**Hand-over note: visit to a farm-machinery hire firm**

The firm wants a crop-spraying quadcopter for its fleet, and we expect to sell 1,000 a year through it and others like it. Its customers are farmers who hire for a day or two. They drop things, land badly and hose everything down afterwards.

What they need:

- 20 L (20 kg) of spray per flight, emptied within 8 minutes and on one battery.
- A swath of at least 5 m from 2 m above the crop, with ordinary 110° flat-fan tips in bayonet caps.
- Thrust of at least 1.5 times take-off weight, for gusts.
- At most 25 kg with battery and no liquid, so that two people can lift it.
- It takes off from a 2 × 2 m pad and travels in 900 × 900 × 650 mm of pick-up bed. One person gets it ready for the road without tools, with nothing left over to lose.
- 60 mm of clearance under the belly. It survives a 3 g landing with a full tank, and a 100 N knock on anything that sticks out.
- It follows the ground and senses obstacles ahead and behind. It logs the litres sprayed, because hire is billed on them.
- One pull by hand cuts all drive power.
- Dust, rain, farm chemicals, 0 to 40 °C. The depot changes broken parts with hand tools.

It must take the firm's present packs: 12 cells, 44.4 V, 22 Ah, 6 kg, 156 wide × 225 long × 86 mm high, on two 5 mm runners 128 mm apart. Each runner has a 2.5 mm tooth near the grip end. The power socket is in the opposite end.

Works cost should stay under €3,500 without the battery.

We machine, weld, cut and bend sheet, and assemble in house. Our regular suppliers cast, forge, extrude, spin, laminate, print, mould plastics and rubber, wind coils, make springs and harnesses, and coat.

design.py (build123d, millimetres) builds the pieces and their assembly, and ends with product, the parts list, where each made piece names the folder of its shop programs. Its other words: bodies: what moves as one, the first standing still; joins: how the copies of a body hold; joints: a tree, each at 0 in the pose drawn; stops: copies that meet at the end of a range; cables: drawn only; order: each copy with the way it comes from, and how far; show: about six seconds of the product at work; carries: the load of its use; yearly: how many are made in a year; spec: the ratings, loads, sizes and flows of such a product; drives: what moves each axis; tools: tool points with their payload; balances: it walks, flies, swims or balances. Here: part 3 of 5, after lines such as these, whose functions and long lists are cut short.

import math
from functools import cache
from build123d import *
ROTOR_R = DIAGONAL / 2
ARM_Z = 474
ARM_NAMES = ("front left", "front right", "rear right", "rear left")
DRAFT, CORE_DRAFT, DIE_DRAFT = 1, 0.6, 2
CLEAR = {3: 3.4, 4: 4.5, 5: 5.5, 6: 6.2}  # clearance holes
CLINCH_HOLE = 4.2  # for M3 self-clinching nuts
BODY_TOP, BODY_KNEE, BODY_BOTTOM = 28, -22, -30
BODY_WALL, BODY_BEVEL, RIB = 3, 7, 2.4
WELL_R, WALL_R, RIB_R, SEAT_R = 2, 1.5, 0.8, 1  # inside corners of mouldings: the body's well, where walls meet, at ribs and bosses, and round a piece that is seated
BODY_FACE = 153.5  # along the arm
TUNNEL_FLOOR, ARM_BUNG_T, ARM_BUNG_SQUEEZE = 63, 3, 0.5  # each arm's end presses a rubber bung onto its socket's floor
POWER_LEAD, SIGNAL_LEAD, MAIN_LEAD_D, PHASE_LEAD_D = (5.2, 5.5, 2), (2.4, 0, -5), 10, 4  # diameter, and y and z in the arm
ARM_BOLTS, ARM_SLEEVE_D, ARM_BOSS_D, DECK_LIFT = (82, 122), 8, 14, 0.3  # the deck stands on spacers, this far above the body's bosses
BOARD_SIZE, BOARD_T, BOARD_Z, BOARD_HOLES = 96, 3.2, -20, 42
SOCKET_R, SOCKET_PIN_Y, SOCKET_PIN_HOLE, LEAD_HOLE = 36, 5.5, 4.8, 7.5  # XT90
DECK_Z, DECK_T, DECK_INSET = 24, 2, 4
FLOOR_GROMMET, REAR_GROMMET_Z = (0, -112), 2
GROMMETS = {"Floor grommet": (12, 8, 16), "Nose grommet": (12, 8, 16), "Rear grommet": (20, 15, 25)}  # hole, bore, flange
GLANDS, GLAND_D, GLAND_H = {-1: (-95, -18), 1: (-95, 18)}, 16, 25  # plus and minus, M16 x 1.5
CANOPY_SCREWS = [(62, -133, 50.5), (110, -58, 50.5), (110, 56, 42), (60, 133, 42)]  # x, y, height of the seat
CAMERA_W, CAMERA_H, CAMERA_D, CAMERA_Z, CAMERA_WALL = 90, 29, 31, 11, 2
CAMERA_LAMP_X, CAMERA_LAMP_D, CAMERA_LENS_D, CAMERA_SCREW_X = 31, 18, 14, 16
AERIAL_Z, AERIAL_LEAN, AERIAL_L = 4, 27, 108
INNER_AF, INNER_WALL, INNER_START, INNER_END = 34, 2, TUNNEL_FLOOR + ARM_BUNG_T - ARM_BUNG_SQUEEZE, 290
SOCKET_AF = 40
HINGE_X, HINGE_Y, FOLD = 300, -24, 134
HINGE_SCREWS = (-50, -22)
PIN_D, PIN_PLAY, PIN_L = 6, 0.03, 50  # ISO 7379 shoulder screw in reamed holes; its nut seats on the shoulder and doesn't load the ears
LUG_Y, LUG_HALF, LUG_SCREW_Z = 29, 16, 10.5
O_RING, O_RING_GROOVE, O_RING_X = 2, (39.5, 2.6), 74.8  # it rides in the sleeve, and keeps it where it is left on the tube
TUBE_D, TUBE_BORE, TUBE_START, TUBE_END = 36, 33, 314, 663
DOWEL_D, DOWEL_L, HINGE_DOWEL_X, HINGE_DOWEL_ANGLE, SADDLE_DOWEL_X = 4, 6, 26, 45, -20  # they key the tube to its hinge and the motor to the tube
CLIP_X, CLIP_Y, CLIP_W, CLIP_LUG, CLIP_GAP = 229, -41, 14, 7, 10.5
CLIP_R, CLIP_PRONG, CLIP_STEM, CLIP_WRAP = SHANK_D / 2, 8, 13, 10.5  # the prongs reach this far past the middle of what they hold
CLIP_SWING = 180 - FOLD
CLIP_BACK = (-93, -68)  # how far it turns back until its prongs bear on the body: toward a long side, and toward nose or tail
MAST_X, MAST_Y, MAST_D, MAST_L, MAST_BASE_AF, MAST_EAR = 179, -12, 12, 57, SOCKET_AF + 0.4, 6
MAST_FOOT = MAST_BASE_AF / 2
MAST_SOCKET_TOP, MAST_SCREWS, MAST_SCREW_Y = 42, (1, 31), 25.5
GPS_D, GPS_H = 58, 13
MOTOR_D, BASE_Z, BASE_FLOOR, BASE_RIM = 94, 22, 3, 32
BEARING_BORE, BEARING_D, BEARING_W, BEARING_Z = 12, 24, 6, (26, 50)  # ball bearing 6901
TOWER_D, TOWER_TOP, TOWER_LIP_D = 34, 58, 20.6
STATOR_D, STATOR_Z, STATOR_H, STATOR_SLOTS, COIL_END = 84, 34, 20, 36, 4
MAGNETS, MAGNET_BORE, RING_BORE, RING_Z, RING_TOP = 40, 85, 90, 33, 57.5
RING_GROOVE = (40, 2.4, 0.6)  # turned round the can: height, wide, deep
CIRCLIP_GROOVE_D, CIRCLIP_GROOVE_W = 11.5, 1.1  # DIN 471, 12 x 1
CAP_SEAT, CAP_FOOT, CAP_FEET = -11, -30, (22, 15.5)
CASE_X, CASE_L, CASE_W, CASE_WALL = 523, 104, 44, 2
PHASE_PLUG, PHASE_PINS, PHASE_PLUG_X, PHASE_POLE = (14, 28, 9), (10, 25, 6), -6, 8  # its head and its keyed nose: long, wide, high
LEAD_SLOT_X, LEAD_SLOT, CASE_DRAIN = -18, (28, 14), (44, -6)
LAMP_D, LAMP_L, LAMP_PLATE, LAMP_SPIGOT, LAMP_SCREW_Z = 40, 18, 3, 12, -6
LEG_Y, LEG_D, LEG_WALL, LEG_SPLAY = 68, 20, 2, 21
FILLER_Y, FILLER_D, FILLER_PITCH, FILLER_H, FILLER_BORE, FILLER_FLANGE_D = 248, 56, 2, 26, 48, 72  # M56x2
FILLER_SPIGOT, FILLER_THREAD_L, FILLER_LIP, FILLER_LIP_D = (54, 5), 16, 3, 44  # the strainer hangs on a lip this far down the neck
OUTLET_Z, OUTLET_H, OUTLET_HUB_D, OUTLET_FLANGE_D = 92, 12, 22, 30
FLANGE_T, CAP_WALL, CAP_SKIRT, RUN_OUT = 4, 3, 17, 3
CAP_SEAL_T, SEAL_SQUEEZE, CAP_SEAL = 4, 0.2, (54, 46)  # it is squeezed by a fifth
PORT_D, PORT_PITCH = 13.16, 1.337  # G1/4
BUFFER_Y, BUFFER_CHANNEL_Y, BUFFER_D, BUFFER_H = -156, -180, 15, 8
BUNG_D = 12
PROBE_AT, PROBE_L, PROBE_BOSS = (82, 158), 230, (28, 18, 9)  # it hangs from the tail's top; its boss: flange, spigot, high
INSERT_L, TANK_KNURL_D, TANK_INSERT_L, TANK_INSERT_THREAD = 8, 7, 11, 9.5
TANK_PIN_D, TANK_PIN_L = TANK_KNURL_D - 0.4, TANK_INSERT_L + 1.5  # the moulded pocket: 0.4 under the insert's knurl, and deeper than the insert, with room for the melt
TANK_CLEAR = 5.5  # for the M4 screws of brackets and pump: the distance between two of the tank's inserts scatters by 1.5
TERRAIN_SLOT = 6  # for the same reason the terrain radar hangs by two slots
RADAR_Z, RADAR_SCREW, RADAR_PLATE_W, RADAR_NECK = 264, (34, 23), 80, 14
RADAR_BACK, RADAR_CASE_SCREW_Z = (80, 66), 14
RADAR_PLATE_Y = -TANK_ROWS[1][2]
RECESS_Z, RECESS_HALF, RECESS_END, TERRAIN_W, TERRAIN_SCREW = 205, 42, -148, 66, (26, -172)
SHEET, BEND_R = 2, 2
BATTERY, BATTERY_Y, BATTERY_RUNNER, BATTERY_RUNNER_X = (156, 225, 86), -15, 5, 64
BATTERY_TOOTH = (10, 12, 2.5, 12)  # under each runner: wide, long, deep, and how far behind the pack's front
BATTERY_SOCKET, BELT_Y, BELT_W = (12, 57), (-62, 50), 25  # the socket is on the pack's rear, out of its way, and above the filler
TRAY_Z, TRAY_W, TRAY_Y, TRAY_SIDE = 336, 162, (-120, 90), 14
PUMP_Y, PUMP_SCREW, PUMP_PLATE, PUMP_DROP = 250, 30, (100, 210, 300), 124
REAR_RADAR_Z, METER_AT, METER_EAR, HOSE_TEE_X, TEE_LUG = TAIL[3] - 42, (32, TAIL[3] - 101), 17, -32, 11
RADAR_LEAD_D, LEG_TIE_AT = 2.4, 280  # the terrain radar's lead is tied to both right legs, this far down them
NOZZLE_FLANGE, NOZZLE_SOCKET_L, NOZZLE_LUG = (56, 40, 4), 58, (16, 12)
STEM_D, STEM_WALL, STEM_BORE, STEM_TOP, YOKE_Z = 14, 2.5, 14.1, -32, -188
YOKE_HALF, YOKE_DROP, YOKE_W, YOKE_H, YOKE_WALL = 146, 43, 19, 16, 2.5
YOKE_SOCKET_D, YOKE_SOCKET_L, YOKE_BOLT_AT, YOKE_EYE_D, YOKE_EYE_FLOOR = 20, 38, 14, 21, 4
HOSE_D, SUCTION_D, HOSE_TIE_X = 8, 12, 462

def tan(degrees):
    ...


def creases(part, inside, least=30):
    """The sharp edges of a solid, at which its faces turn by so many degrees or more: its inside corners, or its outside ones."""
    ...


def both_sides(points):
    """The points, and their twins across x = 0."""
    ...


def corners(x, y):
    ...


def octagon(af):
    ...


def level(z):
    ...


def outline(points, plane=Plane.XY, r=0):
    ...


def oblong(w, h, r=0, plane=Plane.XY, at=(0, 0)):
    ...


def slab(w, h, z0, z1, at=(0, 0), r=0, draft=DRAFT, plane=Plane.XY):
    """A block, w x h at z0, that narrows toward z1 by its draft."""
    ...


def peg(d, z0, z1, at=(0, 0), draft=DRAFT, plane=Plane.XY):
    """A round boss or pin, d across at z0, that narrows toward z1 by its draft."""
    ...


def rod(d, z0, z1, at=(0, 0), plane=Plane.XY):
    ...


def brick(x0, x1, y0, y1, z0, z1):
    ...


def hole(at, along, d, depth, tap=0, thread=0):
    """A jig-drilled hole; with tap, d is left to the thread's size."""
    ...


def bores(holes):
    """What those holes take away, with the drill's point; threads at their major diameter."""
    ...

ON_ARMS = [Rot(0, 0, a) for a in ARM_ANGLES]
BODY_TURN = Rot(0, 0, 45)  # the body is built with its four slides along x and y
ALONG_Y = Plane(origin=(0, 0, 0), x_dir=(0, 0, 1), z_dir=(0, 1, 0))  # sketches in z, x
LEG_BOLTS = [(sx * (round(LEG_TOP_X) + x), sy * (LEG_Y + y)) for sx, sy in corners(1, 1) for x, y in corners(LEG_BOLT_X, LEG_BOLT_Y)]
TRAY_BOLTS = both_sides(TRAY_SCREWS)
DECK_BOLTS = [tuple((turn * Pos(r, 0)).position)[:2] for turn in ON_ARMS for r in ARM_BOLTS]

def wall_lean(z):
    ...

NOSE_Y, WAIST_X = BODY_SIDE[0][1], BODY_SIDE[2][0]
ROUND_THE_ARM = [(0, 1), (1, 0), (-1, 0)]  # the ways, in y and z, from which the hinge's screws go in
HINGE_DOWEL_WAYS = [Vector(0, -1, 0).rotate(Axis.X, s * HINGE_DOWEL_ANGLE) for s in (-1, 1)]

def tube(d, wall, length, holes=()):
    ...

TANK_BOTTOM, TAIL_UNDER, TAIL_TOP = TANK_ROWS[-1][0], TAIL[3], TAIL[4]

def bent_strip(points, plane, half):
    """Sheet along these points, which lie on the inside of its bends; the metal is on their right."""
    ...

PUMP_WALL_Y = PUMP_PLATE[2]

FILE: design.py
METER_SCREWS = [(METER_AT[0], METER_AT[1] + z) for z in (-METER_EAR, METER_EAR)]
HOSE_TEE_AT = (HOSE_TEE_X, METER_AT[1] + TEE_LUG)
PUMP_BRACKET_NUTS = [*((x, REAR_RADAR_Z + z) for x, z in corners(*RADAR_SCREW)), *METER_SCREWS, HOSE_TEE_AT]


@cache
def make_pump_bracket():
    """In the product's coordinates, under the tank's tail."""
    with BuildPart() as bracket:
        add(bent_strip([(PUMP_WALL_Y, TAIL_UNDER - PUMP_DROP), (PUMP_WALL_Y, TAIL_UNDER - SHEET), (PUMP_PLATE[1], TAIL_UNDER - SHEET)], Plane.YZ, PUMP_PLATE[0] / 2))
        add([rod(TANK_CLEAR, TAIL_UNDER - SHEET, TAIL_UNDER, (x, PUMP_Y + y)) for x, y in corners(PUMP_SCREW, PUMP_SCREW)], mode=Mode.SUBTRACT)
        add([rod(CLINCH_HOLE, -PUMP_WALL_Y - SHEET, -PUMP_WALL_Y, at, Plane.XZ) for at in PUMP_BRACKET_NUTS], mode=Mode.SUBTRACT)
    return bracket.part


# ---- Nozzle yokes
NOZZLE_MOUNT_HOLES = [
    hole((0, 0, -NOZZLE_SOCKET_L), (0, 0, 1), STEM_BORE, NOZZLE_SOCKET_L + 1),
    *(hole((0, s * NOZZLE_LUG[0], -NOZZLE_LUG[1]), (0, -s, 0), 0, NOZZLE_LUG[0] - STEM_D / 2 + 3, 4, NOZZLE_LUG[0] - STEM_D / 2 + 1.5) for s in (-1, 1)),
]


@cache
def make_nozzle_mount(drilled=True):
    """It hangs from z = 0. Two set screws in its lugs hold the stem at its yoke's angle; the fans are set at the nozzles."""
    l, w, t = NOZZLE_FLANGE
    with BuildPart() as mount:
        add([slab(l, w, 0, -t, r=5), peg(STEM_D + 7.5, -t + 1, -NOZZLE_SOCKET_L, draft=1.5)])
        loft([oblong(l - 6, 3, plane=level(-t + 1)), oblong(STEM_D + 5, 2.4, plane=level(-20))], ruled=True)
        add(slab(8, 2 * NOZZLE_LUG[0] + 0.3, -t + 1, -NOZZLE_LUG[1] - 5, r=1.5))
        add([peg(STEM_D - 0.5, 0, -NOZZLE_SOCKET_L, draft=CORE_DRAFT), *(peg(CLEAR[3], 0, -t, at, -DRAFT) for at in corners(*CAP_FEET))], mode=Mode.SUBTRACT)
        if drilled:
            add(bores(NOZZLE_MOUNT_HOLES), mode=Mode.SUBTRACT)
    return mount.part


STEM_FOOT = YOKE_Z + 6
STEM_L = STEM_TOP - STEM_FOOT
STEM_HOLES = [hole((0, -STEM_D / 2, YOKE_Z + YOKE_BOLT_AT - STEM_FOOT), (0, 1, 0), 3.2, STEM_D + 1)]


@cache
def make_nozzle_stem():
    return tube(STEM_D, STEM_WALL, STEM_L, STEM_HOLES)


YOKE_HOLES = [hole((0, 0, YOKE_SOCKET_L), (0, 0, -1), STEM_BORE, YOKE_SOCKET_L + 1), hole((0, -YOKE_SOCKET_D / 2, YOKE_BOLT_AT), (0, 1, 0), 3.2, YOKE_SOCKET_D + 1)]
YOKE_UNDERSIDE = both_sides([(YOKE_HALF + 40, -YOKE_DROP), (YOKE_HALF - 12, -YOKE_DROP), (12, 0)])


@cache
def make_yoke(drilled=True):
    """A channel, open below, that slopes both ways from the stem's socket to the nozzles' eyes."""
    def channel(wall):
        section = both_sides([(YOKE_W / 2 - wall, -wall), (YOKE_W / 2 - wall - 0.6, YOKE_H - 4 - wall / 2), (YOKE_W / 2 - 4.5 - wall / 2, YOKE_H - wall)])
        stations = both_sides([(YOKE_HALF, -YOKE_DROP), *YOKE_UNDERSIDE[1:3]])
        with BuildPart() as run:
            loft([outline([(y, z + drop) for y, z in section], Plane.YZ.offset(x), wall * 0.8) for x, drop in stations], ruled=True)
        return run.part

    eyes, floor = [(-YOKE_HALF, 0), (YOKE_HALF, 0)], YOKE_EYE_FLOOR - YOKE_DROP
    with BuildPart() as room:
        add(channel(YOKE_WALL))
        add([peg(YOKE_SOCKET_D - 0.5, -5, 20, draft=-DRAFT), *(peg(YOKE_EYE_D - 1, -YOKE_DROP - 5, 0, at, -DRAFT) for at in eyes)], mode=Mode.SUBTRACT)
        fillet(room.edges(Select.NEW), YOKE_WALL / 4)
    with BuildPart() as yoke:
        add([channel(0), peg(YOKE_SOCKET_D + 0.6, 0, YOKE_SOCKET_L, draft=CORE_DRAFT)])
        fillet([edge for edge in creases(yoke.part, inside=True, least=5) if abs(edge.center().X) < YOKE_SOCKET_D], SEAT_R)
        add([peg(YOKE_EYE_D, -YOKE_DROP, YOKE_H - YOKE_DROP + 0.5, at) for at in eyes])
        add(room.part, mode=Mode.SUBTRACT)
        add([peg(STEM_D - 0.3, 0, YOKE_SOCKET_L, draft=CORE_DRAFT), *(peg(10.4, -YOKE_DROP, 0, at, CORE_DRAFT) for at in eyes)], mode=Mode.SUBTRACT)
        add([peg(15.3, floor, 0, at, -DRAFT) for at in eyes], mode=Mode.SUBTRACT)  # each nozzle's inlet lies sunk in its eye
        if drilled:
            add(bores(YOKE_HOLES), mode=Mode.SUBTRACT)
    return yoke.part

# ---- Standard parts
HEADS = {"ISO4762": {3: (5.5, 3), 4: (7, 4), 5: (8.5, 5)}, "ISO7380": {2.5: (4.7, 1.4), 3: (5.7, 1.65), 4: (7.6, 2.2), 6: (10.5, 3.3)}, "TAPPING": {2.2: (4.2, 1.8), 2.9: (5.5, 2.4)}}
NUTS = {3: (5.5, 2.4, 4), 4: (7, 3.2, 5), 5: (8, 4.7, 6.2)}  # across flats, thread, height
SCREWS = {
    "Arm bolt": ("ISO4762", 5, 16), "Floor bolt": ("ISO4762", 5, 20), "Foot bolt": ("ISO4762", 5, 25), "Lug screw": ("ISO7380", 3, 6), "Link screw": ("ISO7380", 2.5, 3),
    "Hinge screw": ("ISO7380", 4, 10), "Clip screw": ("ISO7380", 4, 35), "Mast screw": ("ISO4762", 3, 18),
    "Clamp screw": ("ISO4762", 4, 40), "Saddle screw": ("ISO4762", 4, 16), "Hub screw": ("ISO4762", 4, 12), "Blade bolt": ("ISO7380", 6, 25), "Strap screw": ("ISO4762", 3, 16),
    "Lid screw": ("ISO7380", 3, 8), "Lamp screw": ("TAPPING", 2.9, 9.5), "Lamp board screw": ("TAPPING", 2.2, 6.5), "Board screw": ("TAPPING", 2.9, 9.5), "Camera screw": ("ISO4762", 3, 8),
    "Front canopy screw": ("ISO7380", 3, 30), "Rear canopy screw": ("ISO7380", 3, 20), "Socket screw": ("ISO7380", 4, 12), "Leg bolt": ("ISO7380", 4, 35), "Tee screw": ("ISO4762", 4, 20),
    "Pinch screw": ("ISO4762", 4, 20), "Tank screw": ("ISO4762", 4, 12), "Bracket screw": ("ISO7380", 4, 10), "Unit screw": ("ISO4762", 4, 12), "Radar screw": ("ISO4762", 3, 8),
    "Fitting screw": ("ISO4762", 3, 18), "Mount screw": ("ISO4762", 3, 10), "Yoke bolt": ("ISO4762", 3, 40),
}


@cache
def make_screw(kind, d, length):
    across, high = HEADS[kind][d]
    r, tip = across / 2, 0.8 * d if kind == "TAPPING" else 0.12 * d
    crown = [(r, 0.9 * high), (0.9 * r, high)] if kind == "ISO4762" else [(r, 0.15 * high), (0.9 * r, 0.45 * high), (0.7 * r, 0.8 * high), (0.44 * r, high)]
    with BuildPart() as screw:
        revolve(outline([(0, -length), (0.1 * d if kind == "TAPPING" else 0.38 * d, -length), (d / 2, tip - length), (d / 2, 0), (r, 0), *crown, (0, high)], Plane.XZ), Axis.Z)
        with BuildSketch(level(high)):
            if kind == "TAPPING":
                Rectangle(d, 0.25 * d)
                Rectangle(0.25 * d, d)
            else:
                RegularPolygon(d * (0.38 if kind == "ISO4762" else 0.32), 6, major_radius=False)
        extrude(amount=-0.55 * high, mode=Mode.SUBTRACT)
    return screw.part


PIN_THREAD, PIN_NECK, WASHER_M5_T = 9.5, 2.4, 1


@cache
def make_hinge_pin():
    """The head's underside is z = 0."""
    r, neck, end = (PIN_D - PIN_PLAY) / 2, -PIN_L - PIN_NECK, -PIN_L - PIN_THREAD
    with BuildPart() as pin:
        revolve(outline([(0, end), (2, end), (2.5, end + 0.5), (2.5, neck), (1.93, neck), (1.93, -PIN_L), (r - 0.2, -PIN_L), (r, 0.2 - PIN_L), (r, 0), (5, 0), (5, 4.1), (4.6, 4.5), (0, 4.5)], Plane.XZ), Axis.Z)
        add(hexagon(3, 2.1, 4.5), mode=Mode.SUBTRACT)
    return pin.part


@cache
def make_dowel():
    r = DOWEL_D / 2 + 0.005  # m6
    return lathed([(0, 0), (r - 0.3, 0), (r, 0.6), (r, DOWEL_L - 0.6), (r - 0.3, DOWEL_L), (0, DOWEL_L)])


SET_SCREW_L = 10


@cache
def make_set_screw():
    with BuildPart() as screw:
        revolve(outline([(0, -SET_SCREW_L), (1.25, -SET_SCREW_L), (2, 0.75 - SET_SCREW_L), (2, 0), (0, 0)], Plane.XZ), Axis.Z)
        with BuildSketch():
            RegularPolygon(1, 6, major_radius=False)
        extrude(amount=-2.5, mode=Mode.SUBTRACT)
    return screw.part


@cache
def make_nut(d):
    af, thread, high = NUTS[d]
    with BuildPart() as nut:
        add([hexagon(af, 0, thread), peg(0.94 * af, thread, high, draft=14)])
        add(rod(d, 0, high), mode=Mode.SUBTRACT)
    return nut.part


@cache
def make_ring(d, bore, z0, z1):
    with BuildPart() as ring:
        add(rod(d, z0, z1))
        add(rod(bore, z0, z1), mode=Mode.SUBTRACT)
    return ring.part


def lathed(points):
    with BuildPart() as part:
        revolve(outline(points, Plane.XZ), Axis.Z)
    return part.part


@cache
def make_clinch_nut():
    return lathed([(1.5, -0.9), (2.1, -0.9), (2.1, 0), (3.15, 0), (3.15, 1.5), (1.5, 1.5)])


@cache
def make_tank_insert():
    """Drawn at the root of its knurl, which is the pocket's size. The knurl stands 0.2 a side beyond, and melts into the pocket's wall; it isn't drawn"""
    r = TANK_PIN_D / 2
    return lathed([(0, -TANK_INSERT_L), (r, -TANK_INSERT_L), (r, 0), (2, 0), (2, -TANK_INSERT_THREAD), (0, -TANK_INSERT_THREAD)])


@cache
def make_bearing_outer():
    """With its seals, and its balls as one bead that runs in the inner ring's groove."""
    r, seal = BEARING_D / 2, 10.3
    return lathed([(8.2, 0.3), (seal, 0.3), (seal, 0), (r, 0), (r, BEARING_W), (seal, BEARING_W), (seal, BEARING_W - 0.3), (8.2, BEARING_W - 0.3), *raceway(8.2, 0.04)[::-1]])


def raceway(r, play=0):
    root, half = 7.1 + play, 0.5 - play / 2
    return [(r, BEARING_W / 2 - half - (r - root)), (root, BEARING_W / 2 - half), (root, BEARING_W / 2 + half), (r, BEARING_W / 2 + half + (r - root))]


@cache
def make_bearing_inner():
    r = BEARING_BORE / 2
    return lathed([(r, 0), (7.9, 0), *raceway(7.9), (7.9, BEARING_W), (r, BEARING_W)])


@cache
def make_circlip():
    inner, lug, gap = CIRCLIP_GROOVE_D / 2, 3.3, 3.3
    with BuildPart() as ring:
        with BuildSketch():
            with Locations((0, 0.36)):
                Circle(inner + 1.45)
            with Locations((0, -inner)):
                Rectangle(3 * gap, 2 * lug)
            Circle(inner + lug, mode=Mode.INTERSECT)
            Circle(inner, mode=Mode.SUBTRACT)
            Rectangle(gap, 20, align=(Align.CENTER, Align.MAX), mode=Mode.SUBTRACT)
            with Locations((-gap, -6.5), (gap, -6.5)):
                Circle(0.85, mode=Mode.SUBTRACT)
        extrude(amount=1)
    return ring.part


@cache
def make_grommet(seat, bore, flange):
    """The outside of the wall is z = 0; its inner lip is a cone, to be pushed through."""
    r, t = seat / 2, BODY_WALL
    return lathed([(bore / 2, 2), (flange / 2 - 0.8, 2), (flange / 2, 1.2), (flange / 2, 0), (r, 0), (r, -t), (r + 1, -t), (r - 0.5, -t - 2), (bore / 2, -t - 2)])


def hexagon(af, z0, z1):
    with BuildPart() as prism:
        with BuildSketch(level(z0)):
            RegularPolygon(af / 2, 6, major_radius=False)
        extrude(amount=z1 - z0)
    return prism.part


@cache
def make_cable_gland():
    r = GLAND_D / 2
    with BuildPart() as gland:
        add([lathed([(0, -8), (r, -8), (r, 5.5), (10.6, 5.5), (10.6, 19), (r, GLAND_H), (0, GLAND_H)]), hexagon(19, 0, 3.5)])
        add(rod(MAIN_LEAD_D, -8, GLAND_H), mode=Mode.SUBTRACT)
    return gland.part


@cache
def make_gland_nut():
    with BuildPart() as nut:
        add(hexagon(22, 0, 5))
        add(rod(GLAND_D, 0, 5), mode=Mode.SUBTRACT)
    return nut.part


@cache
def make_wave_washer(bore, d, t, high):
    swing, turns = (high - t) / 2, [math.radians(10 * k) for k in range(36)]
    rims = [Edge.make_spline([(r * math.cos(a), r * math.sin(a), swing * (1 + math.cos(3 * a))) for a in turns], periodic=True) for r in (bore / 2, d / 2)]
    with BuildPart() as washer:
        extrude(Face.make_surface_from_curves(*rims), t, dir=(0, 0, 1))
    return washer.part


@cache
def make_sleeve_ring():
    with BuildPart() as ring:
        Torus((TUBE_D + O_RING) / 2, O_RING / 2)
    return ring.part


def band(circles, thick, wide):
    """A strap drawn tight round these circles (x, y, radius), along z."""
    def hull(grow):
        edges, pairs = [], list(zip(circles, circles[1:] + circles[:1]))
        turns = [math.atan2(b[1] - a[1], b[0] - a[0]) - math.acos((a[2] - b[2]) / math.dist(a[:2], b[:2])) for a, b in pairs]
        for (a, b), before, turn in zip(pairs, turns[-1:] + turns, turns):
            def on(c, angle):
                return c[0] + (c[2] + grow) * math.cos(angle), c[1] + (c[2] + grow) * math.sin(angle), 0
            edges += [Edge.make_three_point_arc(on(a, before), on(a, before + (turn - before) % math.tau / 2), on(a, turn)), Edge.make_line(on(a, turn), on(b, turn))]
        return Face(Wire(edges))
    with BuildPart() as strap:
        extrude(hull(thick), wide / 2, both=True)
        extrude(hull(0), wide / 2, both=True, mode=Mode.SUBTRACT)
    return strap.part


HOSE_UNDER_ARM = TUBE_D / 2 + HOSE_D / 2 + 3
MAIN_SOCKET, MAIN_POLE = (20, 42, 30), 9.5  # across, along the leg, deep; each pole from the middle
MAIN_SOCKET_X, MAIN_LUG = -LEG_D / 2 - MAIN_SOCKET[0] / 2, (4, 12, 26)  # a lug at each end: thick, wide, its tie's place


@cache
def make_hose_tie():
    with BuildPart() as tie:
        add(band([(0, 0, TUBE_D / 2), (-HOSE_UNDER_ARM, 0, HOSE_D / 2 + 0.3)], 1.2, 4.8))
        add(brick(-HOSE_UNDER_ARM - 11, -HOSE_UNDER_ARM - 4.8, -3, 3, -3.5, 3.5))
    return tie.part


HOSE_ON_ARM = (INNER_AF + HOSE_D) / 2 + 0.1


@cache
def make_arm_tie():
    """Round an inner arm, which is the z axis, and the hose that lies on it toward -x."""
    edges = [(x, y, 0.5) for x, y in octagon(INNER_AF - 0.9)]
    with BuildPart() as tie:
        add(band([*edges[:3], (-HOSE_ON_ARM, 0, HOSE_D / 2 + 0.1), *edges[5:]], 1.2, 4.8))
        add(brick(-HOSE_ON_ARM - 11, -HOSE_ON_ARM - 4.8, -3, 3, -3.5, 3.5))
    return tie.part


@cache
def make_lead_tie():
    r = GROMMETS["Rear grommet"][1] / 2 - 0.5
    with BuildPart() as tie:
        add([make_ring(2 * r + 2.4, 2 * r, 0, 4.8), brick(r + 0.5, r + 6, -3, 3, 0, 7)])
    return tie.part


LEAD_ON_LEG = (LEG_D + RADAR_LEAD_D) / 2


@cache
def make_leg_tie():
    """Round a leg, which is the z axis, and the lead that lies on it toward -x."""
    with BuildPart() as tie:
        add(band([(0, 0, LEG_D / 2), (-LEAD_ON_LEG, 0, RADAR_LEAD_D / 2)], 1.2, 4.8))
        add(brick(-3, 3, -LEG_D / 2 - 6, -LEG_D / 2 - 0.5, -3.5, 3.5))
    return tie.part


@cache
def make_plug_tie():
    far, half = 0.1 - LEG_D / 2 - MAIN_LUG[0], MAIN_LUG[1] / 2 - 0.1
    with BuildPart() as tie:
        add(band([(0, 0, LEG_D / 2), (far, half, 0.15), (far, -half, 0.15)], 1.2, 4.8))
        add(brick(LEG_D / 2 + 0.5, LEG_D / 2 + 6, -3, 3, -3.5, 3.5))
    return tie.part


# ---- Bought units, by their outsides
def stator_sketch():
    with BuildSketch() as plan:
        Circle(STATOR_D / 2)
        Circle(STATOR_D / 2 - 1.5, mode=Mode.SUBTRACT)
        with PolarLocations(STATOR_D / 2, STATOR_SLOTS, 180 / STATOR_SLOTS):
            Rectangle(6, 2, mode=Mode.SUBTRACT)
        with PolarLocations(STATOR_D / 2 - 8, STATOR_SLOTS):
            Rectangle(14.5, 3)
        Circle(STATOR_D / 2 - 14)
        Circle(TOWER_D / 2 + 0.02, mode=Mode.SUBTRACT)
        with PolarLocations(22.2, 6):
            SlotOverall(12, 4.6, rotation=90, mode=Mode.SUBTRACT)
    return plan.sketch


@cache
def make_stator_core():
    with BuildPart() as core:
        extrude(stator_sketch(), STATOR_H)
    return core.part


@cache
def make_stator_winding():
    inner, outer = STATOR_D / 2 - 13.8, STATOR_D / 2 - 1.7
    with BuildPart() as winding:
        revolve(oblong(outer - inner, STATOR_H + 2 * COIL_END - 1, 2.5, Plane.XZ, ((inner + outer) / 2, STATOR_H / 2)), Axis.Z)
        with PolarLocations(STATOR_D / 2 - 8, STATOR_SLOTS):
            Box(16, 3, STATOR_H, align=(Align.CENTER, Align.CENTER, Align.MIN), mode=Mode.SUBTRACT)
    return winding.part


@cache
def make_magnet_ring():
    r, (z, wide, deep) = MOTOR_D / 2, RING_GROOVE
    groove = [(r, z - wide / 2), (r - deep, z), (r, z + wide / 2)]
    with BuildPart() as ring:
        revolve(outline([(RING_BORE / 2, RING_Z), (r - 1.2, RING_Z), (r, RING_Z + 1.5), *groove, (r, RING_TOP), (RING_BORE / 2, RING_TOP)], Plane.XZ), Axis.Z)
        with BuildSketch(level(STATOR_Z)):
            with PolarLocations((MAGNET_BORE + RING_BORE) / 4 + 0.2, MAGNETS):
                Rectangle((RING_BORE - MAGNET_BORE) / 2 + 0.4, 5.6)
        extrude(amount=STATOR_H)
    return ring.part


@cache
def make_outer_arm():
    """Carbon tube, cut and drilled to order; along x from the arms' centre."""
    with BuildPart() as arm:
        add(rod(TUBE_D, TUBE_START, TUBE_END, plane=Plane.YZ))
        add([rod(TUBE_BORE, TUBE_START, TUBE_END, plane=Plane.YZ), rod(3.2, -TUBE_D, TUBE_D, (TUBE_END + LAMP_SCREW_Z, 0), Plane.XZ)], mode=Mode.SUBTRACT)
        extrude(oblong(*LEAD_SLOT, 5, at=(CASE_X + LEAD_SLOT_X, 0)), TUBE_D, mode=Mode.SUBTRACT)
        dowels = [(HINGE_X + HINGE_DOWEL_X, out) for out in HINGE_DOWEL_WAYS] + [(ROTOR_R + SADDLE_DOWEL_X, Vector(0, 0, 1))]
        add([rod(DOWEL_D + 0.05, TUBE_BORE / 4, TUBE_D, plane=Plane((x, 0, 0), z_dir=out)) for x, out in dowels], mode=Mode.SUBTRACT)
    return arm.part


CONTROLLER, TRANSISTOR_H = (76, 34, 3), 4.6  # the potted board


def plug_key(l, w, z, x=0):
    """A plug's nose, with two corners cut off so that it goes in one way only."""
    return outline([(x - l / 2, -w / 2), (x + l / 2, -w / 2), (x + l / 2, w / 2 - 2), (x + l / 2 - 2, w / 2), (x + 2 - l / 2, w / 2), (x - l / 2, w / 2 - 2)], level(z))


CONTROLLER_TOP = TRANSISTOR_H + CONTROLLER[2]


@cache
def make_controller():
    """It lies on z = 0 with its transistors, and with the block that shuts the tray's slot: the arm's leads plug into that from below, the motor's from above."""
    l, w, t = CONTROLLER
    with BuildPart() as board:
        extrude(oblong(l, w, 2, level(TRANSISTOR_H)), t)
        extrude(oblong(LEAD_SLOT[0] + 10, PHASE_PINS[1] + 5, 2, at=(LEAD_SLOT_X, 0)), TRANSISTOR_H)
        add([rod(10, -36, -14, (y, CONTROLLER_TOP + 3.5), Plane.YZ) for y in (-10.5, 0, 10.5)])  # link capacitors
        with Locations((19.5, 0, TRANSISTOR_H / 2)), GridLocations(13, 17, 3, 2):
            Box(10, 15, TRANSISTOR_H)  # the bridge's six transistors
        extrude(plug_key(*PHASE_PINS[:2], CONTROLLER_TOP, PHASE_PLUG_X), -PHASE_PINS[2], mode=Mode.SUBTRACT)
    return board.part


@cache
def make_phase_plug():
    """The controller's top is z = 0, and the motor's three leads leave toward +x. The lid keeps it in its socket."""
    with BuildPart() as plug:
        extrude(plug_key(*(size + 0.04 for size in PHASE_PINS[:2]), 0), -PHASE_PINS[2])
        extrude(oblong(*PHASE_PLUG[:2], 2), PHASE_PLUG[2])
    return plug.part


PORT_DEPTH = 1.5


@cache
def make_module(l, w, h, ports):
    """A cased avionics module, with its sockets on both ends."""
    with BuildPart() as module:
        extrude(oblong(w, l, 4), h)
        chamfer(module.edges().group_by(Axis.Z)[-1], 1.5)
        with Locations((0, 0, h / 2)), GridLocations((w - 8) / ports, l, ports, 2):
            Box((w - 8) / ports - 2, 2 * PORT_DEPTH, 5, mode=Mode.SUBTRACT)
    return module.part


MODULES = {"Flight controller": ((72, 50, 14, 5), (0, -94)), "Power module": ((54, 34, 14, 3), (-80, 0)), "Bus hub": ((40, 60, 14, 5), (0, 90)), "Radio receiver": ((50, 32, 14, 2), (80, 0))}
SOCKET_XT90, XT90_DEPTH, XT90_HEAD = (10.2, 21, 14), 10, 12  # the socket; how deep the plug goes in, and how far it stands out


def xt90_key(z, grow=0):
    return plug_key(*(size - 2 + 2 * grow for size in SOCKET_XT90[:2]), z)


@cache
def make_arm_socket():
    """XT90, standing on the board; its mouth is z = 0."""
    h = SOCKET_XT90[2]
    with BuildPart() as socket:
        extrude(xt90_key(0, 1), -h)
        add([rod(SOCKET_PIN_HOLE - 0.3, -h, -h - BOARD_T - 1, (0, s * SOCKET_PIN_Y)) for s in (-1, 1)])
        extrude(xt90_key(0), -XT90_DEPTH, mode=Mode.SUBTRACT)
    return socket.part


@cache
def make_arm_plug():
    """Its two leads leave at the top."""
    with BuildPart() as plug:
        extrude(xt90_key(0, 0.02), -XT90_DEPTH)
        extrude(oblong(*SOCKET_XT90[:2], 2), XT90_HEAD)
    return plug.part


@cache
def make_camera():
    """Its front is z = 0, on the inside of the housing."""
    with BuildPart() as camera:
        add([brick(-9.5, 9.5, -9.5, 9.5, -16, 0), rod(CAMERA_LENS_D, 0, 4)])
        add(peg(10, 4, 2.8, draft=55), mode=Mode.SUBTRACT)
    return camera.part


@cache
def make_head_lamp():
    r = CAMERA_LAMP_D / 2
    return lathed([(0, -12), (r + 1, -12), (r + 1, 0), (r, 0), (r, CAMERA_WALL + 0.5), (r - 1, CAMERA_WALL + 0.5), (5, 0), (0, 0)])


@cache
def make_head_lamp_emitter():
    return lathed([(0, 0), (4.8, 0), (4.2, 1.2), (2.5, 2), (0, 2.2)])


@cache
def make_satellite_receiver():
    """The mast's top is z = 0."""
    r = GPS_D / 2
    return lathed([(0, 0), (MAST_D / 2 + 0.03, 0), (MAST_D / 2 + 0.03, -8), (8.5, -8), (10, 0), (r - 2, 0), (r, 2), (r, 5), (r - 3, GPS_H - 4), (r - 8, GPS_H - 1), (r - 8.5, GPS_H - 2.2), (r - 9.5, GPS_H - 2.2), (r - 10, GPS_H - 0.5), (0, GPS_H)])


AERIAL_STUB = 22


@cache
def make_aerial():
    """The body's wall is x = 0."""
    whip = Plane((AERIAL_STUB, 0, 0), z_dir=(math.sin(math.radians(AERIAL_LEAN)), 0, -math.cos(math.radians(AERIAL_LEAN))))
    with BuildPart() as aerial:
        add([rod(6.35, -10, 0, plane=Plane.YZ), rod(9, 0, AERIAL_STUB - 3, plane=Plane.YZ), peg(10, -6, AERIAL_L, draft=0.8, plane=whip)])
    return aerial.part


@cache
def make_aerial_nut():
    with BuildPart() as nut:
        add(hexagon(8, 0, 2))
        add(rod(6.35, 0, 2), mode=Mode.SUBTRACT)
    return nut.part


@cache
def make_main_socket():
    """Its mouth is z = 0."""
    w, l, d = MAIN_SOCKET
    with BuildPart() as socket:
        extrude(oblong(w, l, 3), -d)
        add(brick(w / 2 - MAIN_LUG[0], w / 2, -MAIN_LUG[2] - 4, MAIN_LUG[2] + 4, (-d - MAIN_LUG[1]) / 2, (MAIN_LUG[1] - d) / 2))
        extrude(oblong(w - 6, l - 8, 4), -10, mode=Mode.SUBTRACT)
    return socket.part


@cache
def make_main_plug():
    w, l, _ = MAIN_SOCKET
    with BuildPart() as plug:
        extrude(oblong(w - 6.1, l - 8.1, 4), -10)
        extrude(oblong(w - 1, l - 1, 5), 14)
        add([rod(8, 14, 8, (0, y)) for y in (-MAIN_POLE, MAIN_POLE)], mode=Mode.SUBTRACT)
    return plug.part


RADAR_FLANGE = 4.5


@cache
def make_radar():
    """Its back is z = 0."""
    with BuildPart() as radar:
        extrude(oblong(*RADAR_BACK, 9), RADAR_FLANGE)
        add(slab(60, 62, RADAR_FLANGE, 20, r=6, draft=3))
        fillet(radar.edges().group_by(Axis.Z)[-1], 2.5)
        add([peg(5, RADAR_FLANGE, RADAR_FLANGE + 1.6, at, 25) for at in corners(RADAR_SCREW[0], RADAR_CASE_SCREW_Z)])  # the heads of its own screws
        add([rod(3.2, 0, RADAR_FLANGE, at) for at in corners(*RADAR_SCREW)], mode=Mode.SUBTRACT)
    return radar.part


@cache
def make_terrain_radar():
    """It hangs from z = 0, where its two screws are y = 0."""
    front, screws = RADAR_PLATE_Y - SHEET - TERRAIN_SCREW[1], both_sides([(TERRAIN_SCREW[0], 0)])
    with BuildPart() as radar:
        add(slab(TERRAIN_W, 14 - front, 0, -17, (0, (front + 14) / 2), 6, 15))
        with BuildSketch(), Locations(*screws):
            SlotOverall(TERRAIN_SLOT, CLEAR[4])
        extrude(amount=-4, mode=Mode.SUBTRACT)
        add([rod(9, -3, -17, at) for at in screws], mode=Mode.SUBTRACT)
    return radar.part


BUNG_H = 7


@cache
def make_breather():
    """A rubber bung that snaps into the cap, whose outside is z = 0."""
    r, wall, bore = BUNG_D / 2, CAP_WALL, 3
    return lathed([(bore, -wall - 4), (r - 1, -wall - 4), (r + 0.8, -wall), (r + 0.5, -wall), (r + 0.5, 0), (r + 1.5, 0), (r + 1.5, BUNG_H - 2), (r, BUNG_H), (0, BUNG_H), (0, BUNG_H - 1), (bore, BUNG_H - 1)])


@cache
def make_probe_boss():
    """The tank's outside is z = 0."""
    r, (flange, spigot, high) = PORT_D / 2, PROBE_BOSS
    return lathed([(r, -4), (spigot / 2, -4), (spigot / 2, 0), (flange / 2, 0), (flange / 2, 3), (OUTLET_HUB_D / 2, 3), (OUTLET_HUB_D / 2, high), (r, high)])


BUFFER_STUD = 8


@cache
def make_buffer():
    r = BUFFER_D / 2
    return lathed([(0, -BUFFER_STUD), (2, -BUFFER_STUD), (2, 0), (r, 0), (r, BUFFER_H - 2), (r - 1.5, BUFFER_H), (0, BUFFER_H)])


PORT_THREAD, PROBE_HEAD = 9, 16


@cache
def make_level_probe():
    """Its hexagon seats on z = 0."""
    with BuildPart() as probe:
        add([rod(8, 0, -PROBE_L), rod(PORT_D, 0, -PORT_THREAD), hexagon(19, 0, 6), rod(12, 6, PROBE_HEAD)])
    return probe.part


STRAINER_FLANGE = 1.5


@cache
def make_strainer():
    r, rim = FILLER_LIP_D / 2 - 0.5, FILLER_BORE / 2 - 0.5
    with BuildPart() as strainer:
        add(lathed([(0, -60), (r - 5, -60), (r, 0), (rim, 0), (rim, STRAINER_FLANGE), (r - 1.2, STRAINER_FLANGE), (r - 6.2, -58.8), (0, -58.8)]))
        with Locations((0, 0, -35)), PolarLocations(r - 3, 24):
            Box(10, 1.2, 40, mode=Mode.SUBTRACT)
    return strainer.part


FILTER_L, BOWL_D, BOWL_TOP, BOWL_END, MESH_D = 44, 32, -12, -62, 16


@cache
def make_outlet_strainer():
    """The head of the pump's strainer, along x from the pump's inlet: G1/4 at both ends, and a collar for the bowl below."""
    middle, inlet = FILTER_L / 2, (FILTER_L + MESH_D) / 2 + 3.5
    with BuildPart() as head:
        add([rod(PORT_D, -PORT_THREAD, 0, plane=Plane.YZ), rod(OUTLET_HUB_D, 0, FILTER_L, plane=Plane.YZ), rod(BOWL_D + 5, -5, BOWL_TOP - 8, (middle, 0))])
        add([rod(d, x0, x1, plane=Plane.YZ) for d, x0, x1 in ((8.5, -PORT_THREAD, middle + 3), (8.5, inlet - 3, FILTER_L), (PORT_D, FILTER_L - PORT_THREAD, FILTER_L))], mode=Mode.SUBTRACT)
        add([rod(8, 0, BOWL_TOP, (middle, 0)), brick(inlet - 2.5, inlet + 1, -6, 6, BOWL_TOP, 0), rod(BOWL_D, BOWL_TOP, BOWL_END, (middle, 0))], mode=Mode.SUBTRACT)
    return head.part


@cache
def make_strainer_bowl():
    """It unscrews by hand, with the cage that stands in it. Its thread, its seal and the mesh in the cage's windows aren't drawn"""
    r, cage, floor = BOWL_D / 2, MESH_D / 2, BOWL_END + 2
    with BuildPart() as bowl:
        add(lathed([(0, BOWL_END), (r - 3, BOWL_END), (r, BOWL_END + 3), (r, BOWL_TOP), (r - 2, BOWL_TOP), (r - 2, floor + 2), (r - 4, floor), (cage, floor), (cage, BOWL_TOP), (cage - 1.5, BOWL_TOP), (cage - 1.5, floor), (0, floor)]))
        with Locations((0, 0, (floor + BOWL_TOP) / 2)), PolarLocations(cage - 1, 4):
            Box(5, 8, BOWL_TOP - floor - 6, mode=Mode.SUBTRACT)
    return bowl.part


VALVE_L, VALVE_AF, VALVE_BORE, VALVE_BALL, VALVE_STEM, VALVE_NECK, VALVE_H, VALVE_HANDLE = 42, 20, 8, 11.2, 5, 16.7, 27, 24  # mini ball valve G1/4


@cache
def make_outlet_valve():
    """Along x, its male end toward -x; the stem is the z axis."""
    end, seat = VALVE_L / 2, PORT_THREAD - VALVE_L / 2
    with BuildPart() as valve:
        add([rod(PORT_D, -end, seat, plane=Plane.YZ), rod(VALVE_AF - 1, seat, end, plane=Plane.YZ), rod(VALVE_STEM + 5, 0, VALVE_NECK)])
        add([Plane.YZ * hexagon(VALVE_AF, x0, x1) for x0, x1 in ((seat, seat + 5), (end - PORT_THREAD - 2, end))])
        add([rod(VALVE_BORE, -end, end, plane=Plane.YZ), rod(PORT_D, end - PORT_THREAD, end, plane=Plane.YZ), rod(VALVE_STEM + 0.2, 0, VALVE_H)], mode=Mode.SUBTRACT)
        Sphere(VALVE_BALL / 2 + 0.15, mode=Mode.SUBTRACT)
    return valve.part


@cache
def make_valve_handle():
    """With the ball; it stands open."""
    low = VALVE_NECK + 0.3
    with BuildPart() as handle:
        Sphere(VALVE_BALL / 2)
        add(rod(VALVE_STEM, 0, low))
        add(rod(VALVE_BORE, -VALVE_L, VALVE_L, plane=Plane.YZ), mode=Mode.SUBTRACT)
        with BuildSketch(level(low)):
            Circle(VALVE_STEM / 2 + 2.5)
            SlotOverall(VALVE_HANDLE, 5.5)
        extrude(amount=VALVE_H - low)
        fillet(handle.faces().sort_by(Axis.Z)[-1].edges(), 0.8)
    return handle.part


SOCKET_L, SUCTION_IN = 26, 23


@cache
def make_outlet_fitting():
    """Its hexagon seats on z = 0."""
    with BuildPart() as fitting:
        add([rod(PORT_D, 0, -7), hexagon(VALVE_AF, 0, 5.5), rod(19.8, 0, SOCKET_L - 3), rod(SUCTION_D + 4, 0, SOCKET_L)])
        add([rod(8.5, -7, SOCKET_L), rod(SUCTION_D + 0.2, SOCKET_L - SUCTION_IN, SOCKET_L)], mode=Mode.SUBTRACT)
    return fitting.part


ELBOW_AT, ELBOW_L = 13, 28


@cache
def make_outlet_elbow():
    with BuildPart() as elbow:
        add([rod(PORT_D, 0, -7), rod(19, 0, ELBOW_AT + 9.8), rod(19.2, 0, ELBOW_L, (0, ELBOW_AT), Plane.YZ)])
        add([rod(8.5, -7, ELBOW_AT + 3), rod(8.4, 0, ELBOW_L, (0, ELBOW_AT), Plane.YZ), rod(SUCTION_D + 0.2, ELBOW_L - 16, ELBOW_L, (0, ELBOW_AT), Plane.YZ)], mode=Mode.SUBTRACT)
    return elbow.part


FITTING_W, FITTING_L, METER_L, HOSE_IN = 14, 20, 27, 12
COLLAR_H, COLLET_D, COLLET_L = 4, 10.4, 5
PUMP_PORT, PUMP_BELL, PUMP_FOOT = (61, -18), (-52, -76), 3


def push_in_port(mouth):
    """The room for a hose and its collet, in a port along x."""
    inward = -math.copysign(1, mouth)
    return [rod(d, mouth, mouth + inward * depth, plane=Plane.YZ) for d, depth in ((HOSE_D + 0.2, HOSE_IN), (COLLET_D, COLLET_L))]


@cache
def make_pump():
    """Valve head, crankcase and stator; it hangs from z = 0."""
    mouth, port_z = PUMP_PORT
    with BuildPart() as pump:
        extrude(oblong(2 * PUMP_SCREW + 14, 2 * PUMP_SCREW + 14, 7), -PUMP_FOOT)
        extrude(oblong(50, 50, 8), -34)
        add([rod(50, -34, PUMP_BELL[0] + 1), rod(42, PUMP_BELL[0] + 1, PUMP_BELL[1] + 4), *(rod(d, 0, x, (0, port_z), Plane.YZ) for d, x in ((OUTLET_HUB_D, -mouth), (FITTING_W, mouth)))])
        add([rod(d, x0, x1, (0, port_z), Plane.YZ) for d, x0, x1 in ((9, -20, -mouth), (PORT_D, PORT_THREAD + 2 - mouth, -mouth), (6, 20, mouth))], mode=Mode.SUBTRACT)
        add([Pos(0, 0, port_z) * room for room in push_in_port(mouth)] + [rod(TANK_CLEAR, 0, -PUMP_FOOT, at) for at in corners(PUMP_SCREW, PUMP_SCREW)], mode=Mode.SUBTRACT)
        add(rod(6, PUMP_BELL[1], -36), mode=Mode.SUBTRACT)
    return pump.part


@cache
def make_pump_rotor():
    top, end = PUMP_BELL
    return lathed([(0, -36.2), (2.97, -36.2), (2.97, end + 3.9), (8, end + 3.9), (8, end + 2.5), (21.5, end + 2.5), (21.5, top), (26, top), (26, end + 2), (24, end), (0, end)])


@cache
def make_flow_meter():
    """Its back is z = 0."""
    with BuildPart() as meter:
        add([rod(26, 0, 22), rod(FITTING_W - 0.4, -METER_L, METER_L, (0, FITTING_W / 2), Plane.YZ), *(rod(8, 0, FITTING_W, (0, y)) for y in (-METER_EAR, METER_EAR)), brick(-3, 3, -METER_EAR, METER_EAR, 0, FITTING_W - 1)])
        add([rod(6, -METER_L, METER_L, (0, FITTING_W / 2), Plane.YZ), *(rod(3.2, 0, FITTING_W, (0, y)) for y in (-METER_EAR, METER_EAR))], mode=Mode.SUBTRACT)
        add([Pos(0, 0, FITTING_W / 2) * room for mouth in (-METER_L, METER_L) for room in push_in_port(mouth)], mode=Mode.SUBTRACT)
    return meter.part


@cache
def make_hose_tee():
    """The run lies along x and the branch along y; its lug is on the other side."""
    with BuildPart() as tee:
        add([rod(FITTING_W - 0.4, -FITTING_L, FITTING_L, plane=Plane.YZ), rod(FITTING_W - 0.6, 0, FITTING_L, plane=ALONG_Y), rod(7, -FITTING_W / 2, FITTING_W / 2, (0, -TEE_LUG)), brick(-3, 3, -TEE_LUG, 0, -4, 4)])
        add([rod(HOSE_D + 0.2, -FITTING_L, FITTING_L, plane=Plane.YZ), rod(HOSE_D + 0.1, 0, FITTING_L, plane=ALONG_Y), rod(3.2, -FITTING_W, FITTING_W, (0, -TEE_LUG))], mode=Mode.SUBTRACT)
        add([rod(COLLET_D, FITTING_L - COLLET_L, FITTING_L, plane=port) for port in (Plane.YZ, Plane.ZY, ALONG_Y)], mode=Mode.SUBTRACT)
    return tee.part


@cache
def make_collet():
    """The release collar of a push-in fitting; the fitting's mouth is z = 0."""
    bore, r = HOSE_D / 2 + 0.1, COLLET_D / 2 + 0.02
    return lathed([(bore, -COLLET_L), (r, -COLLET_L), (r, 0), (FITTING_W / 2 - 0.5, 0), (FITTING_W / 2 - 0.5, COLLAR_H), (bore, COLLAR_H)])


NOZZLE_VALVE_Z, NOZZLE_CAP_Z, NOZZLE_STUD = -26, -40, YOKE_EYE_FLOOR


@cache
def make_nozzle_body():
    """It hangs from z = 0, with its anti-drip valve toward +x."""
    valve = Plane((0, 0, NOZZLE_VALVE_Z), x_dir=(0, 1, 0), z_dir=(1, 0, 0))
    with BuildPart() as nozzle:
        add([rod(10, 0, NOZZLE_STUD + 5), rod(18, 0, -5), rod(14, -5, NOZZLE_CAP_Z - 8), rod(13, 0, 14, plane=valve), rod(27, 12, 24, plane=valve), peg(15, 24, 36, draft=8, plane=valve)])
        with Locations(valve.offset(18).location), PolarLocations(13.5, 6):
            Box(3, 3, 12)
        add(rod(5, NOZZLE_CAP_Z - 8, NOZZLE_STUD + 5), mode=Mode.SUBTRACT)
    return nozzle.part


@cache
def make_nozzle_cap():
    """The bayonet cap, with the flat-fan tip in it."""
    z = NOZZLE_CAP_Z
    with BuildPart() as cap:
        add(lathed([(0.5, z - 24), (4, z - 24), (5, z - 19), (10, z - 17), (12, z - 11), (12, z), (7, z), (7, z - 8), (2.5, z - 8), (2.5, z - 21), (0.5, z - 22.5)]))
        add([brick(-1.5, 1.5, s * 14 - 3.5, s * 14 + 3.5, z - 14, z - 2) for s in (-1, 1)])
        add(brick(-6, 6, -0.6, 0.6, z - 24, z - 22.8), mode=Mode.SUBTRACT)
    return cap.part


INLET_H, INLET_THREAD, NOZZLE_SEAL = 19, 5, (9.8, 5, 1.5)  # the seal lies on the nozzle's stud
INLET_SEAT = INLET_THREAD + NOZZLE_SEAL[2] * (1 - SEAL_SQUEEZE)


@cache
def make_nozzle_inlet():
    hose, stop = HOSE_D / 2 + 0.1, INLET_H - HOSE_IN
    return lathed([(5, 0), (7.5, 0), (7.5, INLET_H - 1), (6.5, INLET_H), (COLLET_D / 2, INLET_H), (COLLET_D / 2, INLET_H - COLLET_L), (hose, INLET_H - COLLET_L), (hose, stop), (2.5, stop), (2.5, INLET_SEAT), (5, INLET_SEAT)])


BATTERY_PLUG_SIZE, BATTERY_LEAD, BATTERY_POLES = (28, 42, 22), 9.5, (17.9, 35.9)  # its two leads leave toward -x, this far from its middle

@cache
def make_battery():
    """It stands on two runners, on z = 0. Each has a sloping heel and, at the front, a tooth."""
    (w, l, h), (tooth_w, tooth_l, tooth_h, behind) = BATTERY, BATTERY_TOOTH
    face = behind - l / 2
    runner = [(-l / 2, BATTERY_RUNNER), (-l / 2, 0), (face, 0), (face, -tooth_h), (face + tooth_l / 2, -tooth_h), (face + tooth_l, 0), (l / 2 - 8, 0), (l / 2, BATTERY_RUNNER)]
    with BuildPart() as pack:
        extrude(oblong(w, h, 6, Plane.XZ, (0, BATTERY_RUNNER + h / 2)), l / 2, both=True)
        for x in (-BATTERY_RUNNER_X, BATTERY_RUNNER_X):
            extrude(outline(runner, Plane.YZ.offset(x)), tooth_w / 2, both=True)
        extrude(oblong(60, 24, 8, Plane.XZ.offset(l / 2), (0, h - 13)), -18, mode=Mode.SUBTRACT)  # a grip
        extrude(oblong(*(size + 0.1 for size in BATTERY_POLES), 4, Plane.XZ.offset(-l / 2), BATTERY_SOCKET), 10, mode=Mode.SUBTRACT)
    return pack.part


@cache
def make_battery_plug():
    """The pack's rear is z = 0."""
    w, l, h = BATTERY_PLUG_SIZE
    with BuildPart() as plug:
        extrude(oblong(*BATTERY_POLES, 4), -10)
        extrude(oblong(w, l, 4), h)
    return plug.part


@cache
def make_battery_strap():
    side, r, top = TRAY_W / 2 + SHEET, BEND_R + SHEET, SHEET + BATTERY_RUNNER + BATTERY[2]
    return band(both_sides([(side - r, r, r), (side - 0.1, TRAY_SIDE - 0.1, 0.15), (BATTERY[0] / 2 - 6, top - 6, 6)]), 1.5, BELT_W)


# ---- Where each copy stands, what it moves with, what joins it, and the order of assembly
PLACES, BODIES, JOINS, JOINTS, STOPS, DRIVES = {}, {"frame": []}, [], [], [], []
X, Y, Z = Vector(1, 0, 0), Vector(0, 1, 0), Vector(0, 0, 1)
HERE, MIDDLE = Location(), Pos(0, 0, ARM_Z)


def point(frame, *at):
    return [round(v, 3) for v in (frame * Pos(*at)).position]


def way(frame, along):
    return [round(v, 5) for v in ((frame * Pos(along)).position - frame.position).normalized()]


def facing(at, up, x=None):
    return Plane(at, x_dir=x, z_dir=up).location


def put(name, place, body="frame"):
    PLACES.setdefault(name, []).append(place)
    copy = f"{name}-{len(PLACES[name])}"
    BODIES.setdefault(body, []).append(copy)
    return copy


def step(copies, frame, along, travel):
    return {"put": [copies] if isinstance(copies, str) else list(copies), "from": way(frame, along), "travel": travel}


def fit(steps, name, place, along=Z, travel=40, body="frame", join=None):
    """Places one copy, which comes from along, in its own coordinates."""
    copy = put(name, place, body)
    steps.append(step(copy, place, along, travel) if steps else {"put": [copy]})
    if join:
        JOINS.append([copy, *join])
    return copy


def fasten(steps, name, frame, seats, up, body="frame", join=None):
    """Screws, nuts or inserts that all come from one side."""
    copies = [put(name, frame * facing(at, up), body) for at in seats]
    steps.append(step(copies, frame, up, SCREWS[name][2] + 3 if name in SCREWS else 14))
    JOINS.extend([copy, *join] for copy in copies if join)
    return copies


def bolt(steps, name, frame, seats, up, grip, body="frame"):
    """Screws with lock nuts behind them."""
    screws = fasten(steps, name, frame, seats, up, body)
    fasten(steps, f"Lock nut M{SCREWS[name][1]}", frame, [Vector(at) - up * grip for at in seats], -up, body)
    return screws


def group(steps, name, inner, frame, along, travel):
    steps += [{"group": name, "steps": inner}, step("@" + name, frame, along, travel)]


def hinge(name, on, frame, at, axis=Z, **more):
    JOINTS.append({"name": name, "type": "hinge", "on": on, "moves": name, "at": point(frame, *at), "axis": way(frame, axis), **more})


ARMS = [MIDDLE * turn for turn in ON_ARMS]
PODS = [arm * Pos(ROTOR_R, 0, 0) for arm in ARMS]
BOARD = MIDDLE * BODY_TURN.inverse() * Pos(0, 0, BOARD_Z)
LEAN = math.radians(DRAFT)
CAMERA = MIDDLE * facing((0, NOSE_Y + wall_lean(CAMERA_Z), CAMERA_Z), (0, -math.cos(LEAN), -math.sin(LEAN)), X)
AERIAL = MIDDLE * Pos(WAIST_X - wall_lean(AERIAL_Z), 0, AERIAL_Z) * Rot(0, DRAFT, 0)
REAR_GROMMET = MIDDLE * facing((0, -NOSE_Y - wall_lean(REAR_GROMMET_Z), REAR_GROMMET_Z), (0, math.cos(LEAN), -math.sin(LEAN)), X)
ARM_SOCKETS = [arm * Pos(SOCKET_R, 0, BOARD_Z + BOARD_T + SOCKET_XT90[2]) for arm in ARMS]
ARM_SLEEVE_L, DECK_SPACER_L = -BODY_BOTTOM - INNER_AF // 2, DECK_Z - INNER_AF // 2


def fit_body(steps):
    body = fit(steps, "Body", MIDDLE * BODY_TURN.inverse())
    fasten(steps, "Insert M4", MIDDLE, [(*at, BODY_BOTTOM) for at in LEG_BOLTS + TRAY_BOLTS], -Z, join=(body, "press"))  # knurled and melted in
    for name, place in zip(GROMMETS, (MIDDLE * facing((*FLOOR_GROMMET, BODY_BOTTOM), -Z), CAMERA, REAR_GROMMET)):
        fit(steps, name, place, travel=12, join=(body, "snap"))  # silicone, which isn't drawn, seals the leads into it
    for at in GLANDS.values():
        fit(steps, "Cable gland", MIDDLE * facing((*at, BODY_BOTTOM), -Z, Y), travel=12)
        fit(steps, "Gland nut", MIDDLE * facing((*at, BODY_BOTTOM + BODY_WALL), Z, Y), travel=60)
    nose, front = [], CAMERA_D - CAMERA_WALL
    housing = fit(nose, "Camera housing", CAMERA)
    fit(nose, "Camera", CAMERA * Pos(0, 0, front), -Z, join=(housing, "glue"))
    for x in (-CAMERA_LAMP_X, CAMERA_LAMP_X):
        lamp = [put(name, CAMERA * Pos(x, 0, front)) for name in ("Head lamp", "Head lamp emitter")]
        nose.append(step(lamp, CAMERA, -Z, 40))
        JOINS.append([lamp[0], housing, "glue"])  # an adhesive that conducts heat
        JOINS.append([lamp[1], lamp[0], "glue"])  # the emitter comes soldered into its lamp
    group(steps, "camera", nose, CAMERA, Z, 20)
    fasten(steps, "Camera screw", CAMERA, [(x, 0, -BODY_WALL) for x in (-CAMERA_SCREW_X, CAMERA_SCREW_X)], -Z)
    fit(steps, "Aerial", AERIAL, X, 20)
    fit(steps, "Aerial nut", AERIAL * facing((-BODY_WALL, 0, 0), -X), travel=12)
    power = []
    board = fit(power, "Power board", BOARD)
    for place in ARM_SOCKETS:
        fit(power, "Arm socket", place, travel=10, join=(board, "solder"))
    group(steps, "power board", power, HERE, Z, 60)
    fasten(steps, "Board screw", BOARD, [(*at, BOARD_T) for at in corners(BOARD_HOLES, BOARD_HOLES)], Z)


MAST = ARMS[0] * Pos(MAST_X, 0, 0)


def fit_inner_arm(steps, k):
    arm, name, inner = ARMS[k], ARM_NAMES[k], []
    pin, saddle = arm * Pos(HINGE_X, 0, 0), arm * Pos(CLIP_X, 0, 0)
    beam = fit(inner, "Inner arm", arm * Pos(INNER_START, 0, 0))
    fit(inner, "Inner hinge", pin, X, 70, join=(beam, "glue"))
    for y, z in ROUND_THE_ARM:
        fasten(inner, "Hinge screw", pin, [(x, y * SOCKET_AF / 2, z * (SOCKET_AF / 2 + 0.15)) for x in HINGE_SCREWS], Vector(0, y, z))
    fasten(inner, "Lug screw", pin, [(0, LUG_Y, z) for z in (-LUG_SCREW_Z, LUG_SCREW_Z)], Y)
    base = fit(inner, "Clip base", saddle, -Y)
    for z in (1, -1):
        fasten(inner, "Hinge screw", saddle, [(0, 0, z * SOCKET_AF / 2)], Z * z)
    clip = fit(inner, "Stowage clip", saddle * Pos(0, CLIP_Y, 0), -Y, 30, f"clip {name}")
    bolt(inner, "Clip screw", saddle, [(0, CLIP_Y, CLIP_STEM)], Z, 2 * CLIP_STEM)
    hinge(f"clip {name}", "frame", saddle, (0, CLIP_Y, 0), range=[CLIP_BACK[k % 2], CLIP_SWING], holds_by=[clip, base])  # the screw draws its ears onto the lug
    STOPS.append({"joint": f"clip {name}", "at": CLIP_SWING, "between": [clip, base]})
    if k == 0:
        fit(inner, "Mast base", MAST, -X, 160, join=(beam, "clamp"))
        for x in MAST_SCREWS:
            seat = MAST_EAR - max(x - 2.5, 0) * tan(CORE_DRAFT)
            bolt(inner, "Mast screw", MAST, [(x, MAST_SCREW_Y, seat)], Z, 2 * seat)
    fit(inner, "Root collar", arm * facing((BODY_FACE, 0, 0), X, Y), -Z, 120, join=(beam, "glue"))
    fit(steps, "Arm bung", arm * facing((TUNNEL_FLOOR, 0, 0), X, Y), travel=100, join=("Body-1", "press"))
    group(steps, f"inner arm {name}", inner, arm, X, 100)
    steps.append(step([put("Arm sleeve", arm * Pos(r, 0, BODY_BOTTOM)) for r in ARM_BOLTS], HERE, -Z, ARM_SLEEVE_L + 5))
    fit(steps, "Floor washer", arm * Pos(ARM_BOLTS[0], 0, BODY_BOTTOM - WASHER_M5_T), -Z, 10)
    fasten(steps, "Floor bolt", arm, [(ARM_BOLTS[0], 0, BODY_BOTTOM - WASHER_M5_T)], -Z)


def fit_deck(steps):
    plate, top = [], DECK_Z + DECK_T
    steps.append(step([put("Deck spacer", MIDDLE * Pos(*at, DECK_Z)) for at in DECK_BOLTS], HERE, Z, DECK_SPACER_L + 5))
    deck = fit(plate, "Deck", MIDDLE * Pos(0, 0, DECK_Z))
    fasten(plate, "Clinch nut", MIDDLE, [(x, y, DECK_Z) for x, y, _ in both_sides(CANOPY_SCREWS)], -Z, join=(deck, "press"))
    group(steps, "deck", plate, HERE, Z, 20)
    fasten(steps, "Arm bolt", MIDDLE, [(*at, top) for at in DECK_BOLTS], Z)
    for k, place in enumerate(ARM_SOCKETS):
        fit(steps, "Arm plug", place, travel=50, join=(f"Arm socket-{k + 1}", "press"))  # its sprung contacts hold it, and it pulls out by hand
    for name, (_, at) in MODULES.items():
        fit(steps, name, MIDDLE * Pos(*at, top), join=(deck, "glue"))  # double-sided foam tape, which isn't drawn
    mast = fit(steps, "Mast", MAST * Pos(0, MAST_Y, MAST_FOOT), join=("Mast base-1", "glue"))
    fit(steps, "Satellite receiver", MAST * Pos(0, MAST_Y, MAST_FOOT + MAST_L), join=(mast, "glue"))
